We run packing lines for floor boards at many sites, and people still lift the cartons onto pallets by hand. We want a palletizing robot arm with a gripper, which we will run and repair ourselves.

1. Quantity: 400 machines a year.
2. Cartons measure 1,000 x 440 x 135 mm and weigh 25 kg. Their width varies by 4 mm either way, and they arrive up to 15 mm out of place. Their lids can't bear a pull.
3. The wrist carries 150 kg, gripper included. Reach is 2,900 mm from the main upright axis to the wrist's centre.
4. Cartons are set down level, with their middles 2.0 to 2.5 m from that axis and their undersides 150 mm to 1.5 m above the floor. Allow 100 mm of lift over the top layer.
5. Pallets may stand anywhere round the machine. It turns at 80°/s or faster.
6. Later jobs will need other tools, held at any tilt. The tool face is ISO 9409-1-160-6-M10.
7. If power or air fails, the arm must not sink and the carton must not fall.
8. The machine is anchored to a concrete floor, on no more than 1.65 m square, and weighs less than 2.5 t with its carton.
9. The halls are dusty, at 5 to 40 °C. Gears and electronics must stay clean.
10. The control cabinet stands apart, with six 400 V drives and 24 V. Air comes at 6 bar. Everything unplugs at the machine's rear.
11. Our fitters must be able to change a motor, or the hoses and cables that wear first, on site. They must then find each axis's reference angle without measuring equipment.
12. We expect a price in the middle of the market. A stopped line costs us more than a somewhat dearer part.

**Design reasoning**

**What the cartons and the floor ask for**

1. *Six axes.* A four-axis arm with parallel links would palletize with fewer motors, but it keeps its tool level. The later jobs need tilt, so I take six axes in series: 350 mm out to the shoulder, a 1,250 mm link arm, and 1,300 mm of forearm, offset by 55. Reach is 350 + 1,250 + √(1,300² + 55²) = 2,901 mm.

2. *A pedestal.* With the tool pointing down, the wrist's centre is 210 + 341 = 551 mm above the carton's underside. Over the top layer it rises to 1,500 + 551 + 100 = 2,151 mm. On the floor, the shoulder would be at 750 mm and 2,566 mm from that point, beyond the 2,551 mm of link arm and forearm. A 565 mm pedestal cuts this to 2,307 mm. It is a box of 12 mm plate on a 1,480 mm square floor plate with twelve M20 anchors.

**Holding up a long arm**

3. *Counterbalance.* With the arm level and the tool hanging, load and wrist (150 + 80 kg at 2.55 m), forearm (210 kg at 1.3 m) and link arm (170 kg at 0.6 m) give about 9.4 kN m. These arm masses are estimates. Axis 2 gives 6.2 kN m continuously, so it needs help.
   - A dead weight 0.5 m behind the shoulder would need 7,700 / (9.81 x 0.5) = 1,570 kg.
   - A pulling cylinder with two nitrogen accumulators does it beside the column. At 124 bar on 2,592 mm² it pulls 32 kN; on a 242 mm lever that is 7.7 kN m.

4. *Iron near the floor, aluminium further out.* Base, column, link arm and balancer lever are ductile iron. Forearm, extension and wrist are A356, because their weight loads every axis behind them.

**Six drives**

5. Each axis has a brushless motor with a brake and a sealed cycloidal reducer with its own main bearings. Axes 1 to 3 share a 27 N m motor, axes 4 to 6 a 10 N m one, so the fitters stock two types.

| Axis | Ratio | Needed | Rated |
|---|---|---|---|
| 1 | 227.5 | acceleration only | 4,900 N m |
| 2 | 256 | at most 5,500 N m after the balancer, with the link arm steeper than level (estimate) | 6,200 N m |
| 3 | 240 | (150 + 80) x 9.81 x 1.3 = 2,930 N m with the tool hanging | 3,700 N m |
| 4 | 160 | 150 kg up to 0.82 m off axis | 1,200 N m |
| 5 | 160 | 150 kg up to 0.68 m off axis | 1,000 N m |
| 6 | 100 | 150 kg up to 0.41 m off axis | 600 N m |

   The last three distances are rated torque / (150 x 9.81), before the wrist's own weight. At 95°/s, motor 2, the fastest of the large ones, turns at 15.8 x 256 = 4,050 rpm, of 4,200 allowed.

6. *Wrist motors behind the elbow.* Three 12 kg motors at the wrist would add 36 x 9.81 x 2.55 = 900 N m at the shoulder. Instead, three nested shafts (55, 35 and 20 mm) run through the forearm. The outer one drives axis 4's reducer; the other two lead to spiral mitre gears and belts. The price is many bearings and gears. Axis 3's input gear crosses above the shafts; the 55 mm offset leaves 55 - 18 - 27.5 = 9.5 mm between them.

**Turning past a full circle**

7. Axis 1 turns 185° each way, so no sector is dead. A fixed stop would block that, so a finger on the column swings a pawl against one of two crash blocks. At full speed and reach the arm carries an estimated 4.4 kJ; a block crushing at 110 kN takes that in 40 mm. It is replaced afterwards.

8. The cables rise through the hollow axis 1 reducer and twist over 600 mm: 185 / 0.6 = 308°/m, of 360 allowed. A slip ring would wear and need service.

**Gripping without the lid**

9. Suction cups would pull on the lid, so the gripper clamps the long sides. A 63 mm cylinder pulls the jaw with 1,750 N. With this alone, two rubber pads hold 245 N at a friction coefficient of only 245 / 3,500 = 0.07, or about 0.10 with the carton 130 mm off centre, as drawn.

10. Four tines reach 70 mm under one side of the carton and support it there if it slips in the jaws. Without power the valves spring to the gripping side, and a check valve traps the air. Trapped air leaks away in time, so two steel springs pull the jaw as well, with 350 N each, or 330 N on the narrowest carton. Without any air they hold it at a friction coefficient of 245 / 1,320 = 0.19, or about 0.28 off centre; rubber on card gives some 0.5 (estimate). Opening the jaw squeezes them to 1,100 N together, of the cylinder's 1,870 N.

11. The jaw opens 40 mm. Its switch sees a 10 mm bar, so it reports a carton only within 5 mm of the right width. A pressure switch confirms the clamping force.

**Lines that wear**

12. Cable and air hose hang in a free 1.6 m loop from forearm to gripper. This last stretch plugs on at the forearm and can be changed alone. While it is fitted, the controller keeps axis 4 within ±60°, axis 5 between 20° and 110°, and axis 6 within ±100° of the position drawn.

**Making 400 a year**

- Large hollow bodies: sand castings with cores, drafted sides and walls mostly 10 to 16 mm thick. Only seats, flat faces and holes are machined. Weldments would need many fitted plates; die-casting tools this large would not pay.
- Pedestal: cut plate, welded. The robot's seat is faced afterwards, since welding warps it.
- Gripper plates, brackets and lids: laser-cut, folded where needed. The rods of the jaw springs are sawn from bar, and a disc is welded onto each.
- Short shafts and bearing cartridges: turned. Long shafts: sawn from stock. The shafts are then ground.
- Centre gear and pinion: hobbed and induction-hardened.
- Balancer covers: vacuum-formed ABS.
- Bought: motors, reducers, mitre gears, belts, bearings, seals, accumulators, air cylinders, springs, rails, valves and connectors.

**Putting it together**

1. Weld, face and anchor the pedestal.
2. Build reducer, centre gear, column and base as one turntable, and set it on the pedestal.
3. Fit motors 1 and 2, then the link arm, balancer and lever.
4. Bolt on the forearm. Slide in the wrist with its long shafts, then fit the rear bearing, pulleys and belts.
5. Plug on the wrist motors and tension the belts through two ports.
6. Build the gripper on the bench, where a clamp squeezes each jaw spring while its rod is screwed to the jaw. Fit the gripper, lay the cables, close the covers, fill with oil and charge the balancer.
7. Set each axis with a gauge pin through holes in neighbouring links.

For service, the wrist motors part at plug-in couplings, and the balancer covers lift off with the cylinder in place. Each motor also holds its axis's brake, so the fitters secure the arm against swinging either way before they take one out; a prop for this isn't in the model yet. They let off the balancer's pressure before they open it. The jaw springs pull with the air off too, and shut an open jaw with up to 1,100 N. So the fitters block the jaw before they reach in, and clamp each spring before they unscrew its rod.

**Check against the brief**

1. Quantity: the chosen processes suit 400 a year; that foundry, machining and assembly keep pace isn't shown, and their hours per machine have to be worked out.
2. Cartons: met. The 40 mm opening leaves (480 - 444) / 2 = 18 mm a side on the widest carton, which may lie 15 mm out of place; nothing pulls on the lid.
3. Load and reach: 2,901 mm met. Gripper and carton take about 88 of the 150 kg. With the tool hanging, axis 2 has the least margin, and its load is to be tested.
4. Set-down zone: met. Axis 5 stays between about 22° and 95°, of the 20° to 110° allowed, and the wrist within 2,428 mm of the shoulder, of 2,551, whichever way the off-centre carton points.
5. All round, 80°/s: met, 370° and 95°/s.
6. Other tools: the face is met, and the wrist tilts. Held out level, a full 150 kg may lie at most (3,700 / 9.81 - 230 x 1.3) / 150 = 0.52 m beyond the wrist's centre, less a little for the forearm's own weight, or axis 3 is overloaded; axis 2's load there has to be worked out, then tested. Steep tilt needs a longer line than the palletizing one.
7. Power or air failure: brakes, trapped air and jaw springs are provided; how well and how long they hold is to be tested. The tines reach under one side only and can't carry the carton alone. Once the trapped air has leaked away, the springs hold the carton at a friction coefficient of about 0.28, of some 0.5 by estimate.
8. Floor: 1,480 mm square, and 1,572 mm deep over the rear sockets without their plugs, met. Mass is about 2,050 kg by estimate, of the 2,500 allowed with a carton, to be weighed.
9. Dust and temperature: gaskets and seals are fitted; to be tested.
10. Connections: met, all at the rear housing.
11. Repair: gauge-pin holes and plug-in lines are provided; the prop for motor changes has still to be designed, and exchange times are to be tested.
12. Price: not costed. Nor is the life of reducers, bearings and belts shown, on which stoppages depend. Both have to be worked out before release.

Weak spots:
- The tines need about 300 mm free beside the carton as they swing out, and the open jaw 52 mm on the other side. Cartons must be laid with the tine side outward and can't be packed tight. The buyer has yet to say whether his pallet patterns allow these gaps; if not, tines and jaw must be redrawn.
- Axes 4 to 6 have software limits only. The risk assessment must settle whether they need fixed stops too.
- The wrist has many gears and shims to set.

design.py (build123d, millimetres) builds the pieces and their assembly, and ends with product, the parts list, where each made piece names the folder of its shop programs. Its other words: bodies: what moves as one, the first standing still; joins: how the copies of a body hold; joints: a tree, each at 0 in the pose drawn; stops: copies that meet at the end of a range; loops: pins that close a linkage; couples: gears, screws, belts and cables; followers: pushed along until they touch; order: each copy with the way it comes from, and how far; show: about six seconds of the product at work; stands: false if it is held, hung or bolted down; mounted: what a wall, door or bench holds; pushed: stays until it is moved on; yearly: how many are made in a year; spec: the ratings, loads, sizes and flows of such a product; drives: what moves each axis; tools: tool points with their payload; harnesses: wires and cables with their ends, holds and runs, cut to length. Part 1 of 7:

FILE: design.py
"""Six-axis palletizing robot, 150 kg and 2,900 mm, on a pedestal, with a side-clamp carton gripper."""
import math
from bisect import bisect
from collections import namedtuple
from functools import cache
from itertools import accumulate

from build123d import *


X, Y, Z = Vector(1, 0, 0), Vector(0, 1, 0), Vector(0, 0, 1)
CLEARANCE = {3: 3.2, 4: 4.5, 5: 5.5, 6: 6.6, 8: 9, 10: 11, 12: 13.5, 16: 17.5, 20: 22, 24: 26}
SLIP, BOND, PILOT_PLAY, SEAT_PLAY = 0.04, 0.03, 0.02, 0.15  # play on the diameter: of a spigot, a bonded seat, the H7 bore for a motor or reducer, and a large milled recess
TIGHT, DRIVEN, RUBBER_GRIP, SQUEEZE = 0.012, 0.05, 0.5, 1.2  # interference: of a k5 seat, a driven fit, rubber in its seat, and a seal's lip
SET_SCREW_L, WASHERS, PLUG_L, DRAFT = {4: 6, 6: 8}, {8: (8.4, 16, 1.6), 12: (13, 24, 2.5)}, 10, 1.5
LEAD_IN, SPOT_FACE, SEAT_SINK, GATE_FLAT = 0.8, 2, 4, 3  # depth of a chamfer, a spot face, a sunk seat, and the flat where a gate is cut off


class Holes(namedtuple("Holes", "points out d depth kind pitch", defaults=("tap", None))):
    """Like holes that enter at points, against out. kind: tap, through tap, drill, blind or ream; pitch: of a fine thread."""

    def over(self, grip):
        """The clearance holes of the piece, grip thick, that is screwed onto these."""
        return Holes([Vector(p) + self.out * grip for p in self.points], self.out, CLEARANCE[self.d], grip, "drill")

    def plain(self, d=None):
        """The same holes without a thread, where a nut takes the screw."""
        return self._replace(d=d or CLEARANCE[self.d], kind="drill")

    def far_side(self):
        return self._replace(points=[Vector(p) - self.out * self.depth for p in self.points], out=-self.out)


def facing(at, out, x=None):
    """The plane at a point whose z points along out."""
    return Plane(origin=at, x_dir=x or (Z if abs(out.X) > 0.99 else X if abs(out.X) < 1e-6 else Y.cross(out)), z_dir=out)


def polar(radius, angle):
    return radius * math.cos(math.radians(angle)), radius * math.sin(math.radians(angle))


def ring(at, out, circle, count, start=0.5):
    """The points of a bolt circle."""
    return [facing(at, out).from_local_coords(polar(circle / 2, (k + start) * 360 / count)) for k in range(count)]


def plug_holes(points, out, depth):
    """Ports M16 x 1.5 for screw plugs, DIN 906 and 908."""
    return Holes(points, out, 16, depth, "through tap", 1.5)


def beside(angle, radius, offset):
    """The point that lies a radius along a direction, and an offset to its left."""
    return Vector(radius, offset).rotate(Axis.Z, angle)


def upright(point, y=0.0):
    """A point of a side view, at y."""
    return Vector(point.X, y, point.Y)


# ---- Axes, and their angles as the robot stands
A2_X, A2_Z, LINK_L, A4_DROP, FOREARM_L, FLANGE_X = 350, 750, 1250, 55, 1300, 210
A2_ANGLE, A3_ANGLE, A5_ANGLE, A6_ANGLE = -56, 63, 83, 30
A1_RANGE, A2_RANGE, A3_RANGE = (-185, 185), (-146, 0), (-119, 155)

# ---- Mastering: a gauge pin passes through a reamed hole into the next link at these angles of axes 1 to 6
MASTER_POSE, MASTER_PIN, WRIST_PIN = (0, -125, 100, 0, 0, 0), 12, 5

# ---- End stops of axes 1 to 3, 2.5 degrees past the range. Each buffer is squeezed against a cast abutment
BUFFER_D, BUFFER_H, BLOCK_BUFFER, BUFFER_PITCH, BUFFER_GRIP, ABUTMENT_T = 80, 40, (64, 30, 25), 36, 4, 45
# At full speed, load and reach axis 1 carries 4.4 kJ, rotor included. A crash block takes that in 40 of its 55 of stroke, and is then renewed
CRASH_BLOCK, CRASH_ABUTMENT = (70, 44, 80), (115, 50)  # the abutment's length, which reaches the next rib, and its width there


def buffer_seat(edge, along, out, pull, size=BLOCK_BUFFER):
    """The seat of a block buffer, on the drafted face under the middle of an abutment's top edge."""
    lean, upward = polar(1, DRAFT)
    return facing(edge - (pull * lean - out * upward) * (size[1] / 2), out * lean + pull * upward, along)


def buffer_holes(seat):
    return Holes([seat.from_local_coords((s * BUFFER_PITCH / 2, 0)) for s in (-1, 1)], seat.z_dir, 6, 15)


# ---- Bought drives. Bolt circles are (diameter, count, thread)
Reducer = namedtuple("Reducer", "flange_d spigot_d out_d input_d spigot_l flange_t height case_bolts out_bolts")
RV1 = Reducer(570, 440, 420, 195, 60, 45, 110, (520, 20, 16), (360, 16, 16))
RV2 = Reducer(395, 330, 300, 62, 65, 40, 95, (362, 16, 16), (250, 18, 16))
RV3 = Reducer(295, 245, 225, 36, 42, 30, 57, (271, 16, 12), (185, 20, 12))
RV4 = Reducer(220, 182, 166, 70, 45, 25, 50, (201, 12, 8), (135, 10, 10))
RV5 = Reducer(190, 156, 138, 36, 20, 25, 44, (173, 12, 8), (120, 12, 8))  # axes 5 and 6
PILOT_L = 5  # depth of the recess that centres a reducer's output
Motor = namedtuple("Motor", "side length flange_t pilot_d bolts shaft_d shaft_l key_w key_at rotor_d")  # key_at: its middle and length
MAIN_MOTOR = Motor(192, 330, 15, 180, (215, 4, 12), 38, 80, 10, (48, 56), 96)
WRIST_MOTOR = Motor(130, 250, 12, 110, (130, 4, 8), 24, 50, 8, (28, 22), 58)
MOTOR_PILOT_L, MOTOR_KEYWAY, SOCKET_H, SOCKET_BACK = 4, 3.3, 24, (95, 45)  # power and resolver socket, from the motor's end
MOTOR_SEAM = (2, 1)  # width and depth, where the end shields meet the stator's shell
# The input gears of axes 2 and 3 sit tight on their motors' shafts, and a screw through each draws it against the shaft's end
SHAFT_END_HOLE, INPUT_SEAT_L, DRAW_GRIP = Holes([(0, 0, MAIN_MOTOR.shaft_l)], Z, 12, 28), 70, 140  # DIN 332 D

# ---- Pedestal
FLOOR_W, FLOOR_T, FLOOR_HOLE_D = 1480, 25, 900
TOP_W, TOP_T, TOP_HOLE_D = 1250, 27, 900  # the thickness under the robot's seat
# The seat of the base's foot is faced flat within 0.2 after welding
TOP_SEAT_DEPTH, TOP_SEAT_R, TOP_SEAT_TAIL = 3, (522, 600), (-584, 36, 324)  # the tail, under the tunnel: middle and size
TOP_TOOLING_HOLES = Holes(ring(Z * TOP_SEAT_DEPTH, Z, 950, 8), Z, 8, TOP_T + TOP_SEAT_DEPTH, "drill")
BOX_W, WALL_T, PEDESTAL_H = 1190, 12, 565
WALL_H = PEDESTAL_H - FLOOR_T - TOP_T
ANCHOR_PITCH, ANCHOR_L = 460, 72
ANCHORS = [(i * ANCHOR_PITCH / 2, j * ANCHOR_PITCH / 2) for i in (-3, -1, 1, 3) for j in (-3, -1, 1, 3) if 3 in (abs(i), abs(j))]

# ---- Base; z from its underside
BASE_R, BASE_DECK_Z, BASE_CEILING_Z, BASE_HUB_Z = 595, 120, 107, (105, 135)
BAND_R, BAND_T, BAND_TOP, BAND_LIP_Z = 507, 3, 256, 148
BASE_BOLT_CIRCLE, BASE_BOLT_Z, BASE_BOLT_SINK_D, BASE_BOSS_D = 1110, 50, 40, 56
TUNNEL_X, TUNNEL_W, TUNNEL_H = -598, 230, 98
TUBE_D, TUBE_WALL, TUBE_L = 120, 3, 290
BASE_BOLTS = Holes(ring((0, 0, 0), Z, BASE_BOLT_CIRCLE, 8), Z, 24, TOP_T, "through tap")
BASE_DOWELS = Holes([(0, s * BASE_BOLT_CIRCLE / 2, 0) for s in (-1, 1)], -Z, 20, 22, "ream")
A1_OUT_HOLES = Holes(ring((0, 0, BASE_HUB_Z[0]), -Z, *RV1.out_bolts[:2]), -Z, CLEARANCE[16], BASE_HUB_Z[1] - BASE_HUB_Z[0], "drill")
DRAIN_HOLES = Holes(ring((0, 0, BASE_DECK_Z), Z, 880, 8, 0), Z, 8, BASE_DECK_Z - BASE_CEILING_Z, "drill")
BASE_LIFTING_HOLES = Holes([Vector(*polar(440, angle), BASE_DECK_Z) for angle in (22.5, 157.5, 292.5)], Z, 12, 22)  # over ribs, for eyebolts DIN 580 that lift the base alone
HOOP_GAP, HOOP_ANGLES, BAND_SCREW_Z = 0.1, (6, 62, 118, 174), 135  # degrees, on each half
BOX_HOLES = Holes([(TUNNEL_X, y, z) for y in (-127, 127) for z in (32, 88)], -X, 8, 16)
EARTH_HOLE = BOX_HOLES._replace(points=[(TUNNEL_X, -127, 60)])
# Trailing stop: the column's finger swings a pawl over to one of two crash blocks, so that axis 1 can pass 180 degrees
PAWL_ANGLE, PAWL_R, PAWL_Z, PAWL_SIZE, PAWL_TIP_R, PAWL_SWING, PAWL_BUFFER_AT, PAWL_ABUTMENT_Z = 112.5, 295, 128, (185, 60, 40), 8, 50, 115, 170
PAWL_PIN_D, PAWL_PIN_L, PAWL_PLAY, PAWL_BOSS_D, PAWL_BOSS_Z = 25, 60, 0.5, 56, 62  # the pin's shoulder stands in a bored seat
PAWL_PIN_SINK = PAWL_PIN_L - PAWL_SIZE[2] - PAWL_PLAY
FINGER_R, FINGER_D, FINGER_Z = 440, 80, 132  # where girder and deep rib cross; a crash block puts 94 kN on it, 155 MPa
PAWL_AT = beside(PAWL_ANGLE, PAWL_R, 0) + Z * PAWL_Z
PAWL_HOLE = Holes([PAWL_AT - Z * PAWL_PIN_SINK], Z, 20, 31)
PAWL_SEAT_OFFSET = PAWL_SIZE[1] / 2 + CRASH_BLOCK[2] + 1.15
A1_BUFFER_SEATS = [buffer_seat(PAWL_AT + beside(angle, PAWL_BUFFER_AT, s * PAWL_SEAT_OFFSET) + Z * (PAWL_ABUTMENT_Z - PAWL_Z), beside(angle, 1, 0), beside(angle, 0, -s), Z, CRASH_BLOCK)
                   for s in (-1, 1) for angle in [PAWL_ANGLE + s * PAWL_SWING]]
A1_MASTER_AT, A1_POST_Z = beside(157.5, 340, 0), 242
BASE_MASTER_HOLE = Holes([A1_MASTER_AT + Z * A1_POST_Z], Z, MASTER_PIN, 20, "ream")

# ---- Connection housing
SHEET_T, GASKET_T, GASKET_GAP = 3, 2, 1.6  # of the covers; their gaskets are squeezed by a fifth
COVER_STACK = GASKET_GAP + SHEET_T
FRAME_W, HOUSING_FACING, HOUSING_WALL, HOUSING_RIM = 316, 6, 7, (18, 12)  # the rim's width and thickness
PANEL_X = -792
HOUSING_SIDE = [(TUNNEL_X + HOUSING_FACING, 6), (TUNNEL_X + HOUSING_FACING, 134), (-560, 150), (-560, 286), (-752, 286), (PANEL_X - HOUSING_FACING, 228), (PANEL_X - HOUSING_FACING, 112), (-728, 6)]
HOUSING_RADII = (14, 6, 14, 20, 60, 60, 60, 70)
HOUSING_HOLES = Holes([(x, -FRAME_W / 2, z) for x, z in ((-609, 23), (-607, 125), (-575, 190), (-578, 268), (-650, 271), (-725, 271), (-783, 205), (-783, 132), (-752, 70), (-690, 21))],
                      -Y, 5, HOUSING_RIM[1], "through tap")
HOUSING_WINDOW = (61, 70, 200)  # to the base's tunnel: middle, height, width
MOTOR_INLET_AT, MOTOR_INLET_SIZE = (PANEL_X, 62, 172), (112, 36)
INLET_HOLES = Holes([(PANEL_X, 62 + y, 172 + z) for y in (-65, 65) for z in (-16, 16)], -X, 4, HOUSING_WALL, "through tap")
ROUND_INLETS = {"data": (-45, 192), "tool": (-100, 192), "air": (-100, 146), "earth": (-45, 146)}  # y, z
ROUND_INLET_D = 20

# ---- Column; z from the base's underside
DISC_R, SKIRT_Z, CEILING_Z, DECK_Z, COLUMN_WALL = 524, 272, 358, 370, 12
RING_R, RING_Z, RING_SCREW_Z = 519, (243, 296), 284
A1_SEAT_Z, A1_PAD_Z, TUBE_BOSS_Z, A1_PILOT_L = BASE_HUB_Z[1] + RV1.height, 390, 387, 25
GEAR_MODULE, GEAR_TEETH, PINION_TEETH, BACKLASH = 2.5, 104, 32, 0.1
A1_MOTOR_X = -GEAR_MODULE * (GEAR_TEETH + PINION_TEETH) / 2
GEAR_Z, GEAR_W, GEAR_BORE, GEAR_HUB_D, GEAR_L, GEAR_BOLTS = 312, 30, 130, 150, 62, (175, 8, 8)
PINION_W, PINION_HUB_D, PINION_L, PINION_WAY_D = 35, 62, 65, 100
GEAR_INPUT_HOLES = Holes(ring((0, 0, A1_SEAT_Z - GEAR_Z), -Z, *GEAR_BOLTS[:2]), -Z, GEAR_BOLTS[2], 18)
SEAL_D, SEAL_W = 180, 15
UPRIGHT_Y, SHOULDER_R, UPRIGHT_EDGE_R = (-120, 150), 230, 20
A2_CENTRE, A2_STOP_R, A2_STOP_Y, LEDGE_OFFSET, LEDGE_T = Vector(A2_X, A2_Z), 270, -62, 84, 19  # the ledges lie so far behind the link's middle line
LEDGE_Z = A2_Z - LEDGE_OFFSET
UPRIGHT_SIDE = [(75, 300), (425, 300), (450, 410), (660, 590), (696, LEDGE_Z), (A2_X, LEDGE_Z), *[A2_CENTRE + beside(-A2_RANGE[0], r, LEDGE_OFFSET) for r in (190, 318)], (36, 805), (75, 690)]
UPRIGHT_ROOM = [(88, DECK_Z), (428, DECK_Z), (438, 417), (648, 598), (670, LEDGE_Z - LEDGE_T), (A2_X, LEDGE_Z - LEDGE_T),
                *[A2_CENTRE + beside(-A2_RANGE[0], r, LEDGE_OFFSET + LEDGE_T) for r in (170, 288)], (88, 700)]
A2_MASTER_R, A2_MASTER_Y, A2_MASTER_LUG_D = 250, (-18, 32), 44
A2_MASTER_HOLE = Holes([upright(A2_CENTRE + beside(-MASTER_POSE[1], A2_MASTER_R, 0), A2_MASTER_Y[1])], Y, MASTER_PIN, A2_MASTER_Y[1] - A2_MASTER_Y[0], "ream")
LINK_SEAT_Y = -145  # the outputs of the reducers of axes 2 and 3
A2_SEAT_Y, A2_PAD_Y, A2_RING_T = LINK_SEAT_Y + RV2.height, 156, 35
BACK_WINDOW, SIDE_WINDOW = (-5, 590, 170, 130), (205, 432, 150, 100)  # middle and size
FLUTE_ENDS, FLUTE_W, FLUTE_DEPTH = ((535, 527), (634, 612)), 18, 4  # cast into the near side, along the front edge
BALANCER_PIVOT = Vector(-505, -270, 595)
LUG_GAP, LUG_T, RAIL_T, BUSH_D, BUSH_L = 123, 30, 22, 55, 20
LUG_Y = BALANCER_PIVOT.Y - LUG_GAP
LUG_SIDE = [(-630, 376), (-215, 376), (-215, 445), (-468, 690), (-560, 690)]
WEB_SIDE = [(-562, CEILING_Z), (100, CEILING_Z), (100, 640), (-10, 520), (-220, 440), (-455, 655), (-552, 655)]
SHELF_PLAN = [(-565, -420), (-200, -420), (-200, -90), (-565, -90)]
RAIL_X, RAIL_TOP, RAIL_RUN_OUT = (-560, -215), 440, 150  # the rail flares down to the deck
# Under the deck a girder follows the rail, and deep ribs tie it to the hub: both trunnions yield alike under the pull
RIB_Z, RIB_T, RIB_ANGLES, DEEP_RIB_Z, DEEP_RIB_T, DEEP_RIB_ANGLES = 300, 8, [22.5 + 45 * k for k in range(-1, 4)], 252, 14, [202.5 + 22.5 * k for k in range(5)]
SHELF_RIB_X, SHELF_RIB_TOP = (-535, -400), 395
LUG_HOLES = Holes([(x, LUG_Y, 420) for x in (-506, -327)], -Y, 20, RAIL_T + 3, "through tap")
LUG_DOWELS = Holes([(x, LUG_Y, 405) for x in (-542, -375)], -Y, 16, RAIL_T + 3, "ream")
DECK_TOOLING_HOLES = Holes([(*polar(470, angle), DECK_Z) for angle in (34, 56, 79, 101, 146, 180, 218, 259, 281, 326)], Z, 8, 28, "drill")
# Three eyebolts DIN 580 M20, 1,200 kg each, lift the turntable or the whole folded arm, and come out before it runs. Their bosses stand on ribs, round the centre of gravity
LIFTING_HOLES = Holes([(*polar(470, angle), DECK_Z - SPOT_FACE) for angle in (67.5, 157.5, 270)], Z, 20, 32)
LIFTING_SEAT_D, LIFTING_BOSS_D = 42, 50
A2_CASE_HOLES = Holes(ring((A2_X, A2_SEAT_Y, A2_Z), -Y, *RV2.case_bolts[:2]), -Y, 16, A2_RING_T, "through tap")
A1_CASE_HOLES = Holes(ring((0, 0, A1_SEAT_Z), -Z, *RV1.case_bolts[:2]), -Z, 16, 29)
A1_MOTOR_HOLES = Holes(ring((A1_MOTOR_X, 0, A1_PAD_Z), Z, *MAIN_MOTOR.bolts[:2]), Z, 12, 20)
A2_MOTOR_HOLES = Holes(ring((A2_X, A2_PAD_Y, A2_Z), Y, *MAIN_MOTOR.bolts[:2]), Y, 12, 20)
A2_BUFFER_HOLES = [Holes([upright(A2_CENTRE + beside(-limit, A2_STOP_R, s * LEDGE_OFFSET), A2_STOP_Y)], upright(beside(-limit, 0, -s)), 12, LEDGE_T + 5) for limit, s in zip(A2_RANGE[::-1], (-1, 1))]
A1_MASTER_HOLE = Holes([A1_MASTER_AT + Z * DECK_Z], Z, MASTER_PIN, DECK_Z - DEEP_RIB_Z, "ream")
COLUMN_PLUGS = [plug_holes([(-20, 170, DECK_Z)], Z, COLUMN_WALL), plug_holes([(A2_X, UPRIGHT_Y[1], A2_Z + s * 151) for s in (-1, 1)], Y, 24)]
A1_DRAIN = plug_holes([(-283.4, 0, 297)], -X, 26)

# ---- Link arm; x along it from axis 2, z toward its back. Rows: x, front, back, inner and outer side, fullness, parting
LINK_MID, LINK_OUT_Y, LINK_WALL, LINK_FLANGE_T = 220, -292, 10, 25
LINK_ROWS = [(x, front, back, 152, 288, 5, LINK_MID) for x, front, back in
             [(-50, -160, 110), (60, -243, 100), (160, -282, 90), (263, -286, 84), (480, -243, 105), (688, -190, 132), (1000, -122, 168), (1140, -116, 172), (1260, -116, 150)]]
HUB_R = (188, 160)  # shoulder, elbow
HUB_RIM, RELIEF_D, RELIEF_DEPTH = 14, 130, 8  # the middle of each reducer seat is relieved
LINK_TOOLING_HOLES = Holes([p for x in (0, LINK_L) for p in ring((x, LINK_SEAT_Y - RELIEF_DEPTH, 0), Y, 90, 6)], Y, 8, LINK_FLANGE_T + SPOT_FACE - RELIEF_DEPTH, "drill")
A3_STOP_R, A3_HORN_ANGLE = 202, 148
Horn = namedtuple("Horn", "hub angle radius size tip rib")  # a stop on the link; a rib, from and to, ties it to the outer wall
LINK_HORNS = [Horn(Vector(0, 0), 0, A2_STOP_R, (66, 60), -24, (-100, 110)), Horn(Vector(LINK_L, 0), A3_HORN_ANGLE, A3_STOP_R, (64, 50), -118, (-110, 50))]
HORN_RIB_T = 26
LINK_MASTER_HOLES = [Holes([(A2_MASTER_R, LINK_HORNS[0].tip, 0)], Y, MASTER_PIN, 20, "ream"),
                     Holes([upright(LINK_HORNS[1].hub + beside(A3_HORN_ANGLE, A3_STOP_R, 0), LINK_HORNS[1].tip)], Y, MASTER_PIN, 44, "ream")]
PIN_WAY = Holes([p + Y * (LINK_OUT_Y - p.Y) for p in LINK_MASTER_HOLES[1].points], -Y, 16, 134, "blind")  # leads the gauge pin through the link to the elbow's horn
LINK_BOSSES = [(236, 98), (398, 111)]  # on its back edge
LINK_LIFTING_HOLE = Holes([(LINK_L + HUB_R[1] - 1, -LINK_MID, 0)], X, 16, 24, "through tap")  # on a milled flat, for an eyebolt DIN 580 that lifts the link arm alone
ELBOW_COVER_Y, ELBOW_COVER_D = -274, 278
ELBOW_COVER_HOLES = Holes(ring((LINK_L, ELBOW_COVER_Y, 0), -Y, 256, 4), -Y, 6, 12)
LINK_WINDOWS, LINK_WINDOW_SIZE = (400, 770), (170, 80)  # core openings under the duct
DUCT_X, DUCT_Z, DUCT_SLANT, DUCT_L, DUCT_W, DUCT_H, DUCT_FOOT, DUCT_T = 215, -66, 7.5, 770, 112, 108, 20, 2
DUCT = Pos(DUCT_X, LINK_OUT_Y, DUCT_Z) * Rot(0, -DUCT_SLANT, 0)
DUCT_SCREWS = [(x, 0, s * (DUCT_W / 2 + 13)) for x in (40, DUCT_L / 2, DUCT_L - 40) for s in (-1, 1)]
DUCT_HOLES = Holes([(DUCT * Pos(p)).position for p in DUCT_SCREWS], -Y, 6, 19, "through tap")
LEVER_CIRCLE = 338
LEVER_HOLES = Holes(ring((0, LINK_OUT_Y, 0), -Y, LEVER_CIRCLE, 8, 0), -Y, 12, 24)
LEVER_DOWELS = Holes(ring((0, LINK_OUT_Y, 0), -Y, LEVER_CIRCLE, 4, 0.25), -Y, LUG_DOWELS.d, 24, "ream")  # they carry the balancer's torque
A2_OUT_HOLES, A3_OUT_HOLES = (Holes(ring((x, LINK_SEAT_Y, 0), -Y, *rv.out_bolts[:2]), -Y, rv.out_bolts[2], 0).over(LINK_FLANGE_T) for x, rv in ((0, RV2), (LINK_L, RV3)))

# ---- Conduit clamps (DIN 3015 kind) and tool line holders
CONDUIT_D, BUNDLE_D, LINE_D = 53, 37, 23
CLAMP_W, CLAMP_L, CLAMP_H, CLAMP_PITCH = 94, 30, 70, 74
HOLDER_H, POST_H = 35, 100  # seat to the middle of the ring
CLAMP_SEAT_Y = -332


def clamp_holes(seat, depth=12, kind="tap"):
    """A clamp's seat is a plane whose x runs along the conduit."""
    return Holes([seat.from_local_coords((0, s * CLAMP_PITCH / 2)) for s in (-1, 1)], seat.z_dir, 6, depth, kind)


def holder_hole(seat, depth=13, kind="tap"):
    return Holes([seat.origin], seat.z_dir, 8, depth, kind)


BRACKET_Y, BRACKET_T, BRACKET_FOOT_Y = -366, 5, -300
BRACKET_SIDE = [(255, DECK_Z), (370, DECK_Z), (370, 402), (520, 402), (520, 455), (470, 480), (255, 490)]
BRACKET_HOLES = Holes([(x, -322, DECK_Z) for x in (275, 350)], Z, 8, COLUMN_WALL, "through tap")
ARM_PAD_Z, ARM_FAR_Y = 135, 125
CLAMP_SEATS = {"base": facing((-655, 30 + CLAMP_H / 2, 90), -Y, Vector(5, 0, -4)), "riser": facing((CLAMP_H / 2, 0, 735), -X),
               "column": facing((190, -205, DECK_Z), Z, -Y), "shoulder": facing((92, CLAMP_SEAT_Y, -42), -Y),
               "elbow": facing((1040, CLAMP_SEAT_Y, 52), -Y), "forearm": facing((310, -28, ARM_PAD_Z), Z, Y), "rear": facing((-156, ARM_FAR_Y, 158), Y, Vector(-2, 0, -1))}
HOLDER_SEATS = {"column": facing((495, BRACKET_Y, 435), -Y, Vector(-1, 0, 4)), "shoulder": facing((92, CLAMP_SEAT_Y, -110), -Y),
                "elbow": facing((1040, CLAMP_SEAT_Y, -15), -Y), "forearm": facing((392, -20, ARM_PAD_Z), Z, Y), "rear": facing((-117, 0, 246), Z, Vector(1, -1, 0))}
POST_SEAT = facing((262, 30, ARM_PAD_Z), Z, Vector(3, 2, 0))

# ---- Counterbalance; x along the rod from the crosshead. Oil at 80 to 124 bar pulls with 21 to 32 kN: 7,700 N m with the link arm level
EYE_AT = (-89, 225)  # on the link arm
LEVER_T, LEVER_NOSE_R, LEVER_CORNERS, LEVER_SINK_D = 16, 48, [EYE_AT, (80, -86), (84, 80)], 25  # the middles of the arm's round corners
# The rod's eye swings on a sealed spherical roller bearing of 89 kN, which is greased through its outer ring
EYE_BEARING, EYE_W, EYE_D, EYE_SHANK, EYE_NECK, EYE_BLEND, EYE_SHOULDER_D, EYE_CLIP_GROOVE = (35, 72, 28), 40, 100, 90, 44, 12, 66, (75, 2.65)
NIPPLE_ANGLE, NIPPLE_FLAT = 130, 1.5
PIN_D, PIN_SEAT_D, PIN_SHOULDER_D = EYE_BEARING[0], 50, 43
PIN_SEAT_L, PIN_COLLAR_D, PIN_COLLAR_T = 26, 62, 6  # an M20 screw draws the collar onto the lever with 150 kN; the joint would open at 1,970 N m, and the rod puts 850 on it
PIN_GRIP = LINK_OUT_Y - CLAMP_SEAT_Y - PIN_SEAT_L + 1
PIN_HOLE = Holes([(0, 0, 1 - PIN_SEAT_L)], -Z, 20, 24)
JOURNAL_D, JOURNAL_END, NECK_D, CROSSHEAD_D, BLOCK_HALF_W, CROSSHEAD_FLAT = 50, 144, 70, 120, 64, 30
BARREL_D, BARREL_BORE, BARREL_X = 85, 70, (25, 375)
HEAD_X, HEAD_Z, GALLERY_X, TIE_PITCH, TIE_L = (365, 440), (-135, 60), 402, 76, 445
ROD_D, ROD_L, ROD_STUD, PISTON_L, PISTON_SINK = 40, 430, (24, 60), 50, 15
PISTON_D, PISTON_SOCKET_D, BARREL_SEAT_D = BARREL_BORE - 0.4, ROD_D + 0.1, BARREL_D + 0.3
# From the oil outward the head holds the seal in a closed groove (ISO 5597), a land 0.1 off the rod, the bush and the wiper
ROD_LAND_D, ROD_SEAL_D, ROD_SEAL_X, ROD_BUSH_D, ROD_BUSH_L, WIPER_W = ROD_D + 0.2, 50, (379, 387), 44, 40, 7
SEAL_RAMP = (1.2, 4.5)  # 15 degrees, on the rod's end and in the barrel's mouths
BREATHER_X, BREATHER_SEAT_D = -57, 30
CIRCLIP_D, CIRCLIP_GROOVE_W = 33, 1.6
PISTON_GROOVE = (30, 20, 30)  # radius, from, to
GUIDE_GROOVES, GUIDE_T = [(5, 15), (35, 45)], 1.5  # guide tapes keep the piston off the barrel
O_RING_GROOVE, SOCKET_GROOVE = (37.25, 40.25, 1.5), (14, 18, 2.3)  # radii and depth, under the ends of barrel and rod
ACCUMULATOR_D, ACCUMULATOR_L, ACCUMULATOR_Y, ACCUMULATOR_Z, GAUGE_Z = 86, 270, 45, -106, -55
TIE_HOLES = Holes([(CROSSHEAD_FLAT, i * TIE_PITCH / 2, j * TIE_PITCH / 2) for i in (-1, 1) for j in (-1, 1)], X, 12, 24)
COVER_SIDE = [(-205, -92), (60, -165), (490, -165), (575, -105), (575, 55), (485, 133), (40, 142), (-160, 134), (-220, 92)]
COVER_BEAD, COVER_BEAD_H = [(135, 48), (448, 48), (448, -86), (265, -86), (265, -98), (468, -98), (468, 68), (135, 68)], 4  # the two lips along the side, and the seam ahead of them
COVER_HALF_W, COVER_CREASE, COVER_DRAFT, COVER_T, COVER_EDGE_R, COVER_ROD_HOLE, COVER_NECK_HOLE, COVER_SEAM = 112, 62, 3, 3, 9, 70, NECK_D + 6, 0.8
# The covers are open underneath and slotted at neck and rod, so that they lift off with the balancer in place. Stays bring their rear screws out from behind the lugs
COVER_MOUTH_X, COVER_MOUTH_W, COVER_MOUTH_R, COVER_LIFT = (-160, 470), 188, 12, 330
COVER_SCREWS = [(-120, 0), (425, 8)]  # x, z
STAY_T, STAY_SIDE, STAY_SCREWS = 5, [(-37, -24), (-37, 24), (-54, 24), (-130, 10), (-130, -10), (-54, -24)], [(-45, -15), (-45, 15)]
SPACER_D, SPACER_L, COVER_WASHER = 16, COVER_HALF_W - COVER_T - BLOCK_HALF_W, (6.4, 18, 1.6)

# ---- Resolver box and board
TRAY_AT, TRAY_L, TRAY_W, TRAY_H, TRAY_WALL, TRAY_RIM, TRAY_FOOT = (-120, 325, DECK_Z), 290, 200, 100, 6, (16, 12), (350, 130, 8)
LID_SIZE = (TRAY_L - 7, TRAY_W - 7)
BOARD_L, BOARD_W, BOARD_T, BOARD_AT = 150, 110, 1.6, (-45, 0, 14)
BOARD_SCREWS = [(i * (BOARD_L / 2 - 6), j * (BOARD_W / 2 - 6)) for i in (-1, 0, 1) for j in (-1, 1)]
RESOLVER_SOCKETS_AT, DATA_SOCKET_AT = [(x, y) for x in (46, 12, -56) for y in (44, -41)], (-22, 44)
TRAY_HOLES = Holes([Vector(TRAY_AT) + (x, y, 0) for x, y in ((-161, -50), (-161, 50), (161, 50))], Z, 6, COLUMN_WALL, "through tap")
BOARD_HOLES = Holes([Vector(BOARD_AT) + p for p in BOARD_SCREWS], Z, 3, 8)
LID_HOLES = Holes([(i * (LID_SIZE[0] - TRAY_RIM[0]) / 6, j * (LID_SIZE[1] - TRAY_RIM[0]) / 2, TRAY_H) for i in (-3, -1, 1, 3) for j in (-1, 1)], Z, 5, 10)
GLAND_D, GLAND_BORE, GLAND_AT, GLAND_SEAT_D, GLAND_WALL = 32, 18, Vector(141.5, 0, 62), 48, 5

# ---- Forearm; x along axis 4 from the elbow. Rows: x, bottom, top, half width, fullness
ARM_X, ARM_WALL = (-215, 580), 11
ARM_ROWS = [(x, low, high, -half, half, n, 0) for x, low, high, half, n in
            [(-228, -232, 230, 101, 6), (-100, -230, 228, 110, 5.5), (20, -212, 218, 112, 4.5), (120, -188, 180, 112, 3.6), (240, -148, 132, 112, 2.7), (370, -124, 114, 112, 2.2), (470, -113, 111, 111, 2), (590, -111, 111, 110, 2)]]
A3_SEAT_Y, A3_RIM_Y, A3_BOSS_D, A3_RING_T = LINK_SEAT_Y + RV3.height, -134, 332, 30
ARM_PADS = [(240, 415, ARM_PAD_Z, 50), (-140, -94, 246, 24)]  # from, to, top, half width
ARM_LUGS = [([(-40, 200), (0, 254), (40, 254), (60, 170)], 100), ([(25, -170), (33, -238), (103, -238), (125, -150)], 70)]
ARM_TOOLING_HOLES = [Holes([(x, s * half, z) for x in xs], Y * s, 9, half + 2, "drill")  # it is bolted down by its lugs for machining
                     for s in (-1, 1) for (_, half), xs, z in zip(ARM_LUGS, ((9, 31), (50, 88)), (240, -224))]
A3_CENTRE, A3_LUG_Y, A3_SEAT_OFFSET = Vector(0, A4_DROP), -148, 60
A3_STOPS = [(A3_HORN_ANGLE + limit, s) for limit, s in zip(A3_RANGE, (-1, 1))]  # where the link's horn stands, and on which side of it the buffer
A3_BUFFER_SEATS = [buffer_seat(upright(A3_CENTRE + beside(angle, A3_STOP_R, s * A3_SEAT_OFFSET), A3_LUG_Y), upright(beside(angle, 1, 0)), upright(beside(angle, 0, -s)), -Y) for angle, s in A3_STOPS]
A3_MASTER_HOLE = Holes([upright(A3_CENTRE + beside(A3_HORN_ANGLE + MASTER_POSE[2], A3_STOP_R, 0), -113)], -Y, MASTER_PIN, 20, "ream")
HATCH_AT, HATCH_OPENING, HATCH_SIZE = Vector(-161, ARM_FAR_Y, -12), (44, 200, 20), (80, 232, 20)  # for setting and checking the belts
HATCH_HOLES = Holes([HATCH_AT + (s * 31, 0, z) for s in (-1, 1) for z in (-95, 0, 95)], Y, 5, 12)
BULKHEAD_X, REAR_OPENING, NOSE_BORE, NOSE_PILOT_D = (-88, -66), (120, 404), 104, 120
MOTOR_PITCH, PLATE_T, PLATE_SIZE = 150, 20, (198, 458, 45)
A3_CASE_HOLES = Holes(ring((0, A3_SEAT_Y, A4_DROP), -Y, *RV3.case_bolts[:2]), -Y, 12, A3_RING_T, "through tap")
A3_MOTOR_HOLES = Holes(ring((0, ARM_FAR_Y, A4_DROP), Y, *MAIN_MOTOR.bolts[:2]), Y, 12, 24)
PLATE_HOLES = Holes([(ARM_X[0], y, z) for y in (-80, 80) for z in (-150, -50, 50, 150)], -X, 8, 18)
PLATE_DOWELS = Holes([(ARM_X[0], s * 80, s * 100) for s in (-1, 1)], -X, 8, 14, "ream")
WRIST_MOTOR_HOLES = Holes([p for k in (1, -1, 0) for p in ring((ARM_X[0] - PLATE_T, 0, k * MOTOR_PITCH), -X, *WRIST_MOTOR.bolts[:2])], -X, 8, PLATE_T, "through tap")
EXTENSION_L, EXTENSION_D, EXTENSION_FLANGE_T = 200, 220, 20
EXTENSION_HOLES = Holes(ring((ARM_X[1], 0, 0), X, 150, 12), X, 12, 26)
A4_SEAT_X = ARM_X[1] + EXTENSION_L
A4_CASE_HOLES = Holes(ring((A4_SEAT_X, 0, 0), X, *RV4.case_bolts[:2]), X, 8, 18)

# ---- Wrist transmission
SHAFT_D, COLLAR_D, KEY_W, KEY_H, KEY_L, KEYWAY_DEPTH = 20, 25, 6, 4, 16, 2.5  # keys DIN 6885-3
BELT_PITCH, BELT_W, PULLEY_TEETH, PULLEY_W, BELT_TOOTH, BELT_BACK = 5, 25, 48, 30, 2.5, 1.2  # HTD 5M
PULLEY_R = PULLEY_TEETH * BELT_PITCH / (2 * math.pi)
A5_PULLEY_X, A4_PULLEY_X, REAR_BEARING_X, SHAFT_START_X = -153, -120, -84, -183
# Jaw couplings, size 24: each slit hub is clamped on its shaft, and the motor's hub plugs into the preloaded spider as the motor goes in
COUPLING_D, COUPLING_L, COUPLING_HUB_L, COUPLING_GAP, COUPLING_SLIT, SPIDER_RING, COUPLING_JAWS, COUPLING_JAW_ANGLE = 55, 58, 20, 2, 1.5, (27, 32), 4, 20
COUPLING_HOLE, COUPLING_GRIP = Holes([(-20, -COUPLING_SLIT / 2, COUPLING_HUB_L / 2)], Y, 6, 22), 8
Mitre = namedtuple("Mitre", "teeth face_w front back hub_d")  # front and back: from the cones' apex
LARGE_MITRE, SMALL_MITRE, MITRE_MODULE, SPIRAL_ANGLE = Mitre(30, 12, 40, 76, 56), Mitre(20, 9, 19, 38, 34), 2.5, 35
SHIM_T, ROOT_SHIM_T = 1, 6  # shim rings behind each mitre gear are picked to set its mounting distance
SHAFT_RAMP = (0.3, 2)  # on the ends of the long shafts
APEX_X = -280  # the nested mitre pairs, from the wrist centre
# The centre shaft's gear thrusts against the middle shaft's ground end, through a needle cage between two hardened washers
THRUST_WASHER_T, THRUST_CAGE_T, THRUST_ROOM = 2.75, 2, (37, 3)  # the room in the large gear lets the oil in
THRUST_STATIONS = list(accumulate((SMALL_MITRE.back, THRUST_WASHER_T, THRUST_CAGE_T, THRUST_WASHER_T)))
Tube = namedtuple("Tube", "d bore start end keys")  # keys: the middles of the keyways, from each end
A4_SHAFT = Tube(55, 46, A4_PULLEY_X, A4_SEAT_X, (20, 22))
A5_SHAFT = Tube(35, 26.1, A5_PULLEY_X + 10, FOREARM_L + APEX_X - THRUST_STATIONS[-1], (11, 22))
A6_SHAFT = Tube(20, 0, SHAFT_START_X, FOREARM_L + APEX_X - SMALL_MITRE.front, (14, 10))
# Neighbouring shafts turn against each other at up to 7,500 rpm. The middle one runs in the outer on ball bearings with non-contact seals, good for 15,000,
# whose outer rings float along the tube; the centre one runs on such a bearing at the rear, and on two sealed needle bearings, good for 8,000 and 9,500
MIDDLE_BEARING_X, MIDDLE_SEAT_L = (A4_SHAFT.start + 1, A4_SHAFT.start + 8, A4_SHAFT.end - 8), (17, 10)
WAIST_D, WAIST_X = 34.97, (A4_SHAFT.start + MIDDLE_SEAT_L[0], A4_SHAFT.end - MIDDLE_SEAT_L[1])  # the front bearing slides along it to its seat
STEADY_NEEDLES, FRONT_NEEDLES = (26, 20), (28, 13)  # outside and width
NEEDLE_X = (400, A5_SHAFT.end - FRONT_NEEDLES[1] - 0.5)  # the steady bearing lifts the centre shaft's whirling speed above 5,500 rpm
IDLER_D, IDLER_THROW, IDLER_HUB_D, IDLER_HUB_L, IDLER_GRIP = 52, 5, 20, 8, 28  # half a turn of its eccentric presses the belt out by 10
IDLER_OFFSET = round(PULLEY_R - BELT_TOOTH - IDLER_D / 2 + IDLER_THROW, 1)
IDLER_SEAT_X, IDLER_SEAT_D, IDLER_SPACER_L = A4_PULLEY_X + PULLEY_W + IDLER_HUB_L, 30, A4_PULLEY_X - A5_PULLEY_X
ARM_IDLER_HOLES = [Holes([(IDLER_SEAT_X, IDLER_OFFSET, s * MOTOR_PITCH / 2)], -X, 8, BULKHEAD_X[1] - IDLER_SEAT_X, "through tap") for s in (1, -1)]
TENSIONER_PORTS = plug_holes([(ARM_X[0] - PLATE_T, IDLER_OFFSET, s * MOTOR_PITCH / 2) for s in (1, -1)], -X, PLATE_T)  # a long key reaches the tensioners' screws between the motors
PULLER_HOLES = Holes(ring((0, 0, 0), -Z, 63, 2), -Z, 4, 12)  # in the pulleys of the two tubes
BEARINGS = {"6004": (20, 42, 12), "6204": (20, 47, 14), "61904": (20, 37, 9), "61807": (35, 47, 7), "61811": (55, 72, 9), "6007": (35, 62, 14), "61816": (80, 100, 10), "BS2-2207": EYE_BEARING}
# Each belt shaft runs on two 6204 bearings in a cartridge, which is screwed into the bulkhead; its coupling carries torque alone
BELT_CARTRIDGE_D, BELT_CARTRIDGE_L, BELT_CARTRIDGE_LAND_D, BELT_FLANGE_D, BELT_FLANGE_T, BELT_FLANGE_CIRCLE = 56, 84, 41, 82, 5, 70
BELT_FLANGE_X = REAR_BEARING_X + BELT_FLANGE_T
BELT_CARTRIDGE_HOLES = [Holes(ring((BELT_FLANGE_X, 0, s * MOTOR_PITCH), -X, BELT_FLANGE_CIRCLE, 4), -X, 5, BULKHEAD_X[1] - BELT_FLANGE_X, "through tap") for s in (1, -1)]
BELT_FLANGE_HOLES = Holes(ring((0, 0, BELT_FLANGE_T), -Z, BELT_FLANGE_CIRCLE, 4), -Z, 5, 0).over(BELT_FLANGE_T)
SHAFT_SEAL, ROOT_SEAL, SWING_SEAL = (20, 35, 7), (35, 52, 7), (80, 100, 7)  # DIN 3760
CARTRIDGE_D, CARTRIDGE_L, CARTRIDGE_FLANGE_D, CARTRIDGE_FLANGE_T, CARTRIDGE_CIRCLE, CARTRIDGE_LAND_D = 80, 42, 116, 6, 98, SHAFT_SEAL[1]
CARTRIDGE_FLANGE_HOLES = Holes(ring((0, 0, 0), Z, CARTRIDGE_CIRCLE, 4, 0), Z, 6, 0).over(CARTRIDGE_FLANGE_T)

# ---- Wrist; x from its centre
ROOT_X, CHEEK_Y, SLOT_X = A4_SEAT_X + RV4.height - FOREARM_L, (106, 126), -214
WRIST_ROWS = [(x, -high, high, -half, half, n, 0) for x, high, half, n in
              [(-484, 91, 90, 2), (-447, 91, 90, 2), (-412, 92, 113, 2.6), (-374, 95, 151, 3.8), (-338, 100, 173, 5), (-290, 102, 176, 6), (-140, 102, 176, 6), (-10, 102, 176, 6), (104, 102, 176, 6)]]
WRIST_END = (104, "z")
GEAR_ROOM = (-350, -228, 92, 78)  # from, to, half width, half height
ROOT_SEAT_X, ROOT_FLANGE_D, ROOT_CARTRIDGE_L, ROOT_CLIP_GROOVE = -385, 110, 28, (65, 2.15)  # of the root cartridge; its circlip is DIN 472 62 x 2
ROOT_BEARING_X = APEX_X - LARGE_MITRE.back - ROOT_SHIM_T - BEARINGS["6007"][2]
ROOT_CARTRIDGE_HOLES = Holes(ring((ROOT_SEAT_X, 0, 0), -X, CARTRIDGE_CIRCLE, 4, 0), -X, 6, 12)
FORK_PLUGS = [plug_holes([(APEX_X, 0, s * WRIST_ROWS[5][2])], Z * s, WRIST_ROWS[5][2] - GEAR_ROOM[3]) for s in (1, -1)]  # fill and drain
A4_MASTER_LUG = [(-472, -84), (-470, -110), (-456, -110), (-440, -84)]
A4_MASTER_HOLE = Holes([(-472, 0, -RV4.case_bolts[0] / 2)], -X, WRIST_PIN, 25, "ream")
A5_MASTER_R = 64
A5_MASTER_HOLE = Holes([(A5_MASTER_R, -CHEEK_Y[1], 0)], -Y, WRIST_PIN, CHEEK_Y[1] - CHEEK_Y[0], "ream")
PULLEY_GAP = 2  # a support ring fills it, so that collar and pulley shut the bearings in
PULLEY_Y = CHEEK_Y[1] + CARTRIDGE_FLANGE_T + PULLEY_GAP
POCKET_R, POCKET_DEPTH, POCKET_DRAFT, COVER_GRIP = 62, 41, 15, 23
COVER_POINTS = [(x, s * 78) for x in (APEX_X, APEX_X / 2, 0) for s in (-1, 1)]
COVER_HOLES = [Holes([(x, s * CHEEK_Y[1], z) for x, z in COVER_POINTS], Y * s, 6, 14) for s in (-1, 1)]
CARTRIDGE_HOLES = [Holes([p for x in (APEX_X, 0) for p in ring((x, s * CHEEK_Y[1], 0), Y * s, CARTRIDGE_CIRCLE, 4, 0)], Y * s, 6, 12) for s in (-1, 1)]
# A wrist belt is 25 longer than its centres need, and its roller bends one run in by 25 degrees. The eccentric stands at mid-throw, and gives or takes 4 of length
WRIST_BELT_BEND = 25
WRIST_IDLER_OFFSET = (PULLEY_R + BELT_BACK + IDLER_D / 2) / math.cos(math.radians(WRIST_BELT_BEND)) + APEX_X / 2 * math.tan(math.radians(WRIST_BELT_BEND))
FORK_IDLER_HOLES = [Holes([(APEX_X / 2 + IDLER_THROW, s * CHEEK_Y[1], -s * WRIST_IDLER_OFFSET)], Y * s, 8, 18, "through tap") for s in (1, -1)]
ROOT_HOLES = Holes(ring((ROOT_X, 0, 0), -X, *RV4.out_bolts[:2]), -X, 10, 20)
A4_OUT_GRIP, A5_OUT_GRIP, A5_SINK_D = 84, 10, 17
A5_OUT_HOLES = Holes(ring((0, CHEEK_Y[0], 0), Y, *RV5.out_bolts[:2]), Y, 8, 0).over(A5_OUT_GRIP)
A5_DOWELS = Holes(ring((0, CHEEK_Y[1], 0), Y, RV5.out_bolts[0], 4, 1 / 3), Y, PLATE_DOWELS.d, CHEEK_Y[1] - CHEEK_Y[0], "ream")  # they carry the peak torque
DOWEL_L = 28
PULL_THREAD = Holes([(0, 0, DOWEL_L)], Z, 5, 8)  # by it these dowels are drawn out of their blind holes
SWING_NEAR_Y, A5_SEAT_Y, A6_SEAT_X = -103, CHEEK_Y[0] - RV5.height, 144
SWING_BARREL = [(0, SWING_NEAR_Y), (72, SWING_NEAR_Y), (72, 5), (98, 30), (98, A5_SEAT_Y), (0, A5_SEAT_Y)]
SWING_BELL = [(0, 30), (56, 30), (66, 66), (96, 104), (103, 112), (103, 178), (0, 178)]
SWING_ROOM_D, SWING_CARTRIDGE_X, A5_PILOT_L = 94, 92, 30
A5_CASE_HOLES = Holes(ring((0, A5_SEAT_Y, 0), Y, *RV5.case_bolts[:2]), Y, 8, 18)
A6_CASE_HOLES = Holes(ring((A6_SEAT_X, 0, 0), X, *RV5.case_bolts[:2]), X, 8, 18)
SWING_CARTRIDGE_HOLES = Holes(ring((SWING_CARTRIDGE_X, 0, 0), X, CARTRIDGE_CIRCLE, 4), X, 6, 12)
SWING_SEAT_L = SWING_SEAL[2] + 1 + BEARINGS["61816"][2]
SWING_PLUGS = [plug_holes([(0, -45, s * SWING_BARREL[1][0])], Z * s, SWING_BARREL[1][0] - SWING_ROOM_D / 2 + 1) for s in (1, -1)]  # fill and drain
A6_MASTER_R = 100
SWING_MASTER_HOLES = [Holes([(A5_MASTER_R, SWING_NEAR_Y, 0)], -Y, WRIST_PIN, 10, "ream"), Holes([(SWING_BELL[-1][1], A6_MASTER_R, 0)], X, WRIST_PIN, 10, "ream")]
Stub = namedtuple("Stub", "start end collar keys")  # stations from the apex
STUB_END = PULLEY_Y + PULLEY_W
A5_CROSS = Stub(LARGE_MITRE.front, STUB_END, (LARGE_MITRE.back + SHIM_T, 84), (58, 149))
A6_CROSS = Stub(SMALL_MITRE.front, STUB_END, (SMALL_MITRE.back + SHIM_T, 84), (29, 149))
A5_INPUT = Stub(50, STUB_END, (80, 84), (64, 149))
A6_INPUT = Stub(SMALL_MITRE.front, 156, (SMALL_MITRE.back + SHIM_T, 50), (29, 142))
PULLEY_SHAFTS = [Stub(SHAFT_START_X, REAR_BEARING_X + BELT_CARTRIDGE_L, (x + PULLEY_W, REAR_BEARING_X), (SHAFT_START_X + 14, x + PULLEY_W / 2)) for x in (A4_PULLEY_X, A5_PULLEY_X)]

# ---- Tool flange, ISO 9409-1-160-6-M10; z up from its face
FLANGE_D, FLANGE_T, FLANGE_PILOT_D, FLANGE_PILOT_L, FLANGE_GRIP = 200, FLANGE_X - A6_SEAT_X - RV5.height, 100, 10, 13
FLANGE_BORE = 50
FLANGE_HOLES = Holes(ring((0, 0, 0), -Z, 160, 6), -Z, 10, 18)
FLANGE_DOWEL = Holes([(80, 0, 0)], -Z, 10, 12, "ream")
A6_OUT_HOLES = Holes(ring((0, 0, FLANGE_T), -Z, *RV5.out_bolts[:2]), -Z, 8, 0).over(FLANGE_GRIP)

# ---- Gripper; z up from the flange's face, x across the carton
ADAPTER_D, ADAPTER_BORE = 190, 80
GRIP_TOP, GRIP_PLATE_T, GRIP_X, GRIP_L, GRIP_SKIRT_Z, SKIRT_T = -60, 15, (-226, 295), 750, -202, 10
GRIP_UNDER = GRIP_TOP - GRIP_PLATE_T
ADAPTER_DRILLING = [Holes(ring((0, 0, 0), Z, 160, 6), Z, CLEARANCE[10], -GRIP_TOP, "drill"), FLANGE_DOWEL._replace(out=Z, depth=22)]
GUARD_T, GUARD_W = 5, 110

GUARD_PATH = [(172, GRIP_TOP + GUARD_T / 2), (130, GRIP_TOP + GUARD_T / 2), (130, 2), (310, 2)]
GUARD_HOLES = Holes([(158, y, GRIP_TOP) for y in (-35, 35)], -Z, 6, GUARD_T)
FIXED_JAW_TOP, JAW_BEND_R = (-52, -20), 8  # top at the ends and in the middle
FIXED_JAW_T, JAW_BOTTOM, JAW_T, JAW_L, JAW_FLANGE_X, PAD_T, PAD_Z, PAD_SIZE = 12, -330, 6, 700, 125, 6, -270, (640, 110)
RAIL_Y, RAIL_MID_X, RAIL_L, RAIL_PITCH, RAIL_H, CARRIAGE_X, CARRIAGE_H = 250, 195, 180, 60, 22, 170, 40
CLAMP_CYLINDER_X, CLAMP_CYLINDER_Z, CLAMP_CYLINDER_W, CLAMP_CYLINDER_PITCH = (110, 206), -162, 77, 56
JAW_TRAVEL = (-10, 40)  # the carton stops the jaw 10 short of the stroke's end, and so takes the cylinder's whole 1,750 N, besides the springs' 700 N
MOUNT_T, CLAMP_PORTS = 20, (CLAMP_CYLINDER_X[0] + 12, CLAMP_CYLINDER_X[1] - 12)
TINE_X, TINE_Z, TINE_DROP, TINE_T, TINE_Y, TINE_SHAFT_L = -260, -88, 253, 8, (-325, -110, 110, 325), 720
TINE_SIDE = [(-18, 18), (8, 18), (18, 8), *[(x, -TINE_DROP - under) for x, under in ((18, 0), (110, 0), (110, 5), (20, 16), (-18, 16))]]  # swung out, 60 above the carton's underside
CRANK_AT, CYLINDER_Y, CYLINDER_Z, TINE_STROKE = polar(45, 200), 265, -310, 50
CYLINDER_X, TINE_PORTS, ELBOW_H = TINE_X + CRANK_AT[0], ((-42, 75), (-28, 168)), 16  # x and z of the elbow fittings, from the cylinder's eye
CRANK_HOLE = Holes([(*CRANK_AT, TINE_T)], Z, 8, TINE_T, "through tap")
BLOCK_Y, BLOCK_T, BLOCK_SCREWS = 339.5, 20, (25, 50)
FIXED_FACE_X = GRIP_X[0] - FIXED_JAW_T
GRIP_MID_Z = GRIP_TOP - GRIP_PLATE_T / 2
EDGE_HOLES = [Holes([(x, y, GRIP_MID_Z) for y in (-300, -180, -60, 60, 180, 300)], X * s, 8, 20) for x, s in zip(GRIP_X, (-1, 1))]
END_HOLES = [Holes([(x, s * GRIP_L / 2, GRIP_MID_Z) for x in (-170, -35, 100, 235)], Y * s, 8, 20) for s in (-1, 1)]
CORNER_HOLES = [Holes([(x, j * (GRIP_L + SKIRT_T) / 2, z) for j in (-1, 1) for z in (-120, -180)], X * s, 5, 16) for x, s in zip(GRIP_X, (-1, 1))]
RAIL_HOLES = Holes([(RAIL_MID_X + k * RAIL_PITCH, s * RAIL_Y, GRIP_UNDER) for s in (-1, 1) for k in (-1, 0, 1)], -Z, 6, GRIP_PLATE_T, "through tap")
CARRIAGE_POINTS = [(i * 25, j * 17.5) for i in (-1, 1) for j in (-1, 1)]
CARRIAGE_HOLES = Holes([(*p, CARRIAGE_H) for p in CARRIAGE_POINTS], Z, 6, 8)
RAIL_HALF, RAIL_GRIP = [(11.5, 0), (11.5, 8), (8.5, 11), (8.5, 14), (11.5, 17), (11.5, RAIL_H)], 13
RAIL_SECTION = RAIL_HALF + [(-y, z) for y, z in RAIL_HALF[::-1]]
JAW_HOLES = Holes([(CARRIAGE_X + x, s * RAIL_Y + y, GRIP_UNDER - CARRIAGE_H) for s in (-1, 1) for x, y in CARRIAGE_POINTS], -Z, 6, 8)
MOUNT_HOLES = Holes([(CLAMP_CYLINDER_X[0] - MOUNT_T / 2, y, GRIP_UNDER) for y in (-55, 55)], Z, 10, 24)
# Two springs pull the jaw too, and hold the carton when all air has leaked away: with 350 N each on a carton, and 550 N with the jaw open
JAW_SPRING, SPRING_WIRE, SPRING_COILS = (31, 40, 110), 4.5, 20  # inside, outside, and length with the jaw open
SPRING_Y, SPRING_BRACKET_X, SPRING_BRACKET_W, SPRING_ROD_D, SPRING_SEAT_T = 180, (-20, 0), 56, 16, 6
SPRING_SEAT_X = SPRING_BRACKET_X[0] + SEAT_SINK - JAW_SPRING[2] - JAW_TRAVEL[1]
SPRING_MOUNT_HOLES = [MOUNT_HOLES._replace(points=[(sum(SPRING_BRACKET_X) / 2, s * SPRING_Y + y, GRIP_UNDER) for y in (-15, 15)]) for s in (-1, 1)]
CYLINDER_HOLES = Holes([(CLAMP_CYLINDER_X[0], i * CLAMP_CYLINDER_PITCH / 2, CLAMP_CYLINDER_Z + j * CLAMP_CYLINDER_PITCH / 2) for i in (-1, 1) for j in (-1, 1)], -X, 8, 18)
SHOULDER_L = 16
PIVOT_Y = CYLINDER_Y - (SHOULDER_L + BLOCK_T) / 2
BLOCK_HOLES = Holes([(FIXED_FACE_X, s * y, z) for s in (-1, 1) for k in BLOCK_SCREWS for y, z in ((BLOCK_Y, TINE_Z - k), (PIVOT_Y, CYLINDER_Z + k))], X, 8, 18)
VALVE_AT, VALVE_SIZE = (150, -300, GRIP_TOP), (170, 70, 34)
VALVE_SOCKET, VALVE_SUPPLY, VALVE_INPUTS, VALVE_OUTLETS = (-97, 18, 17), (-97, -18, 17), [(97, y, 17) for y in (-16, 16)], [(x, 47, 17) for x in range(-45, 46, 18)]  # mouths
VALVE_HOLES = Holes([Vector(VALVE_AT) + (s * 75, 0, 0) for s in (-1, 1)], Z, 6, GRIP_PLATE_T, "through tap")
# A pressure switch on the clamping line tells the controller that the jaw bears with its whole force
PRESSURE_SWITCH_AT, PRESSURE_SWITCH_SIZE = (-135, -344, GRIP_TOP), (120, 40, VALVE_SIZE[2])
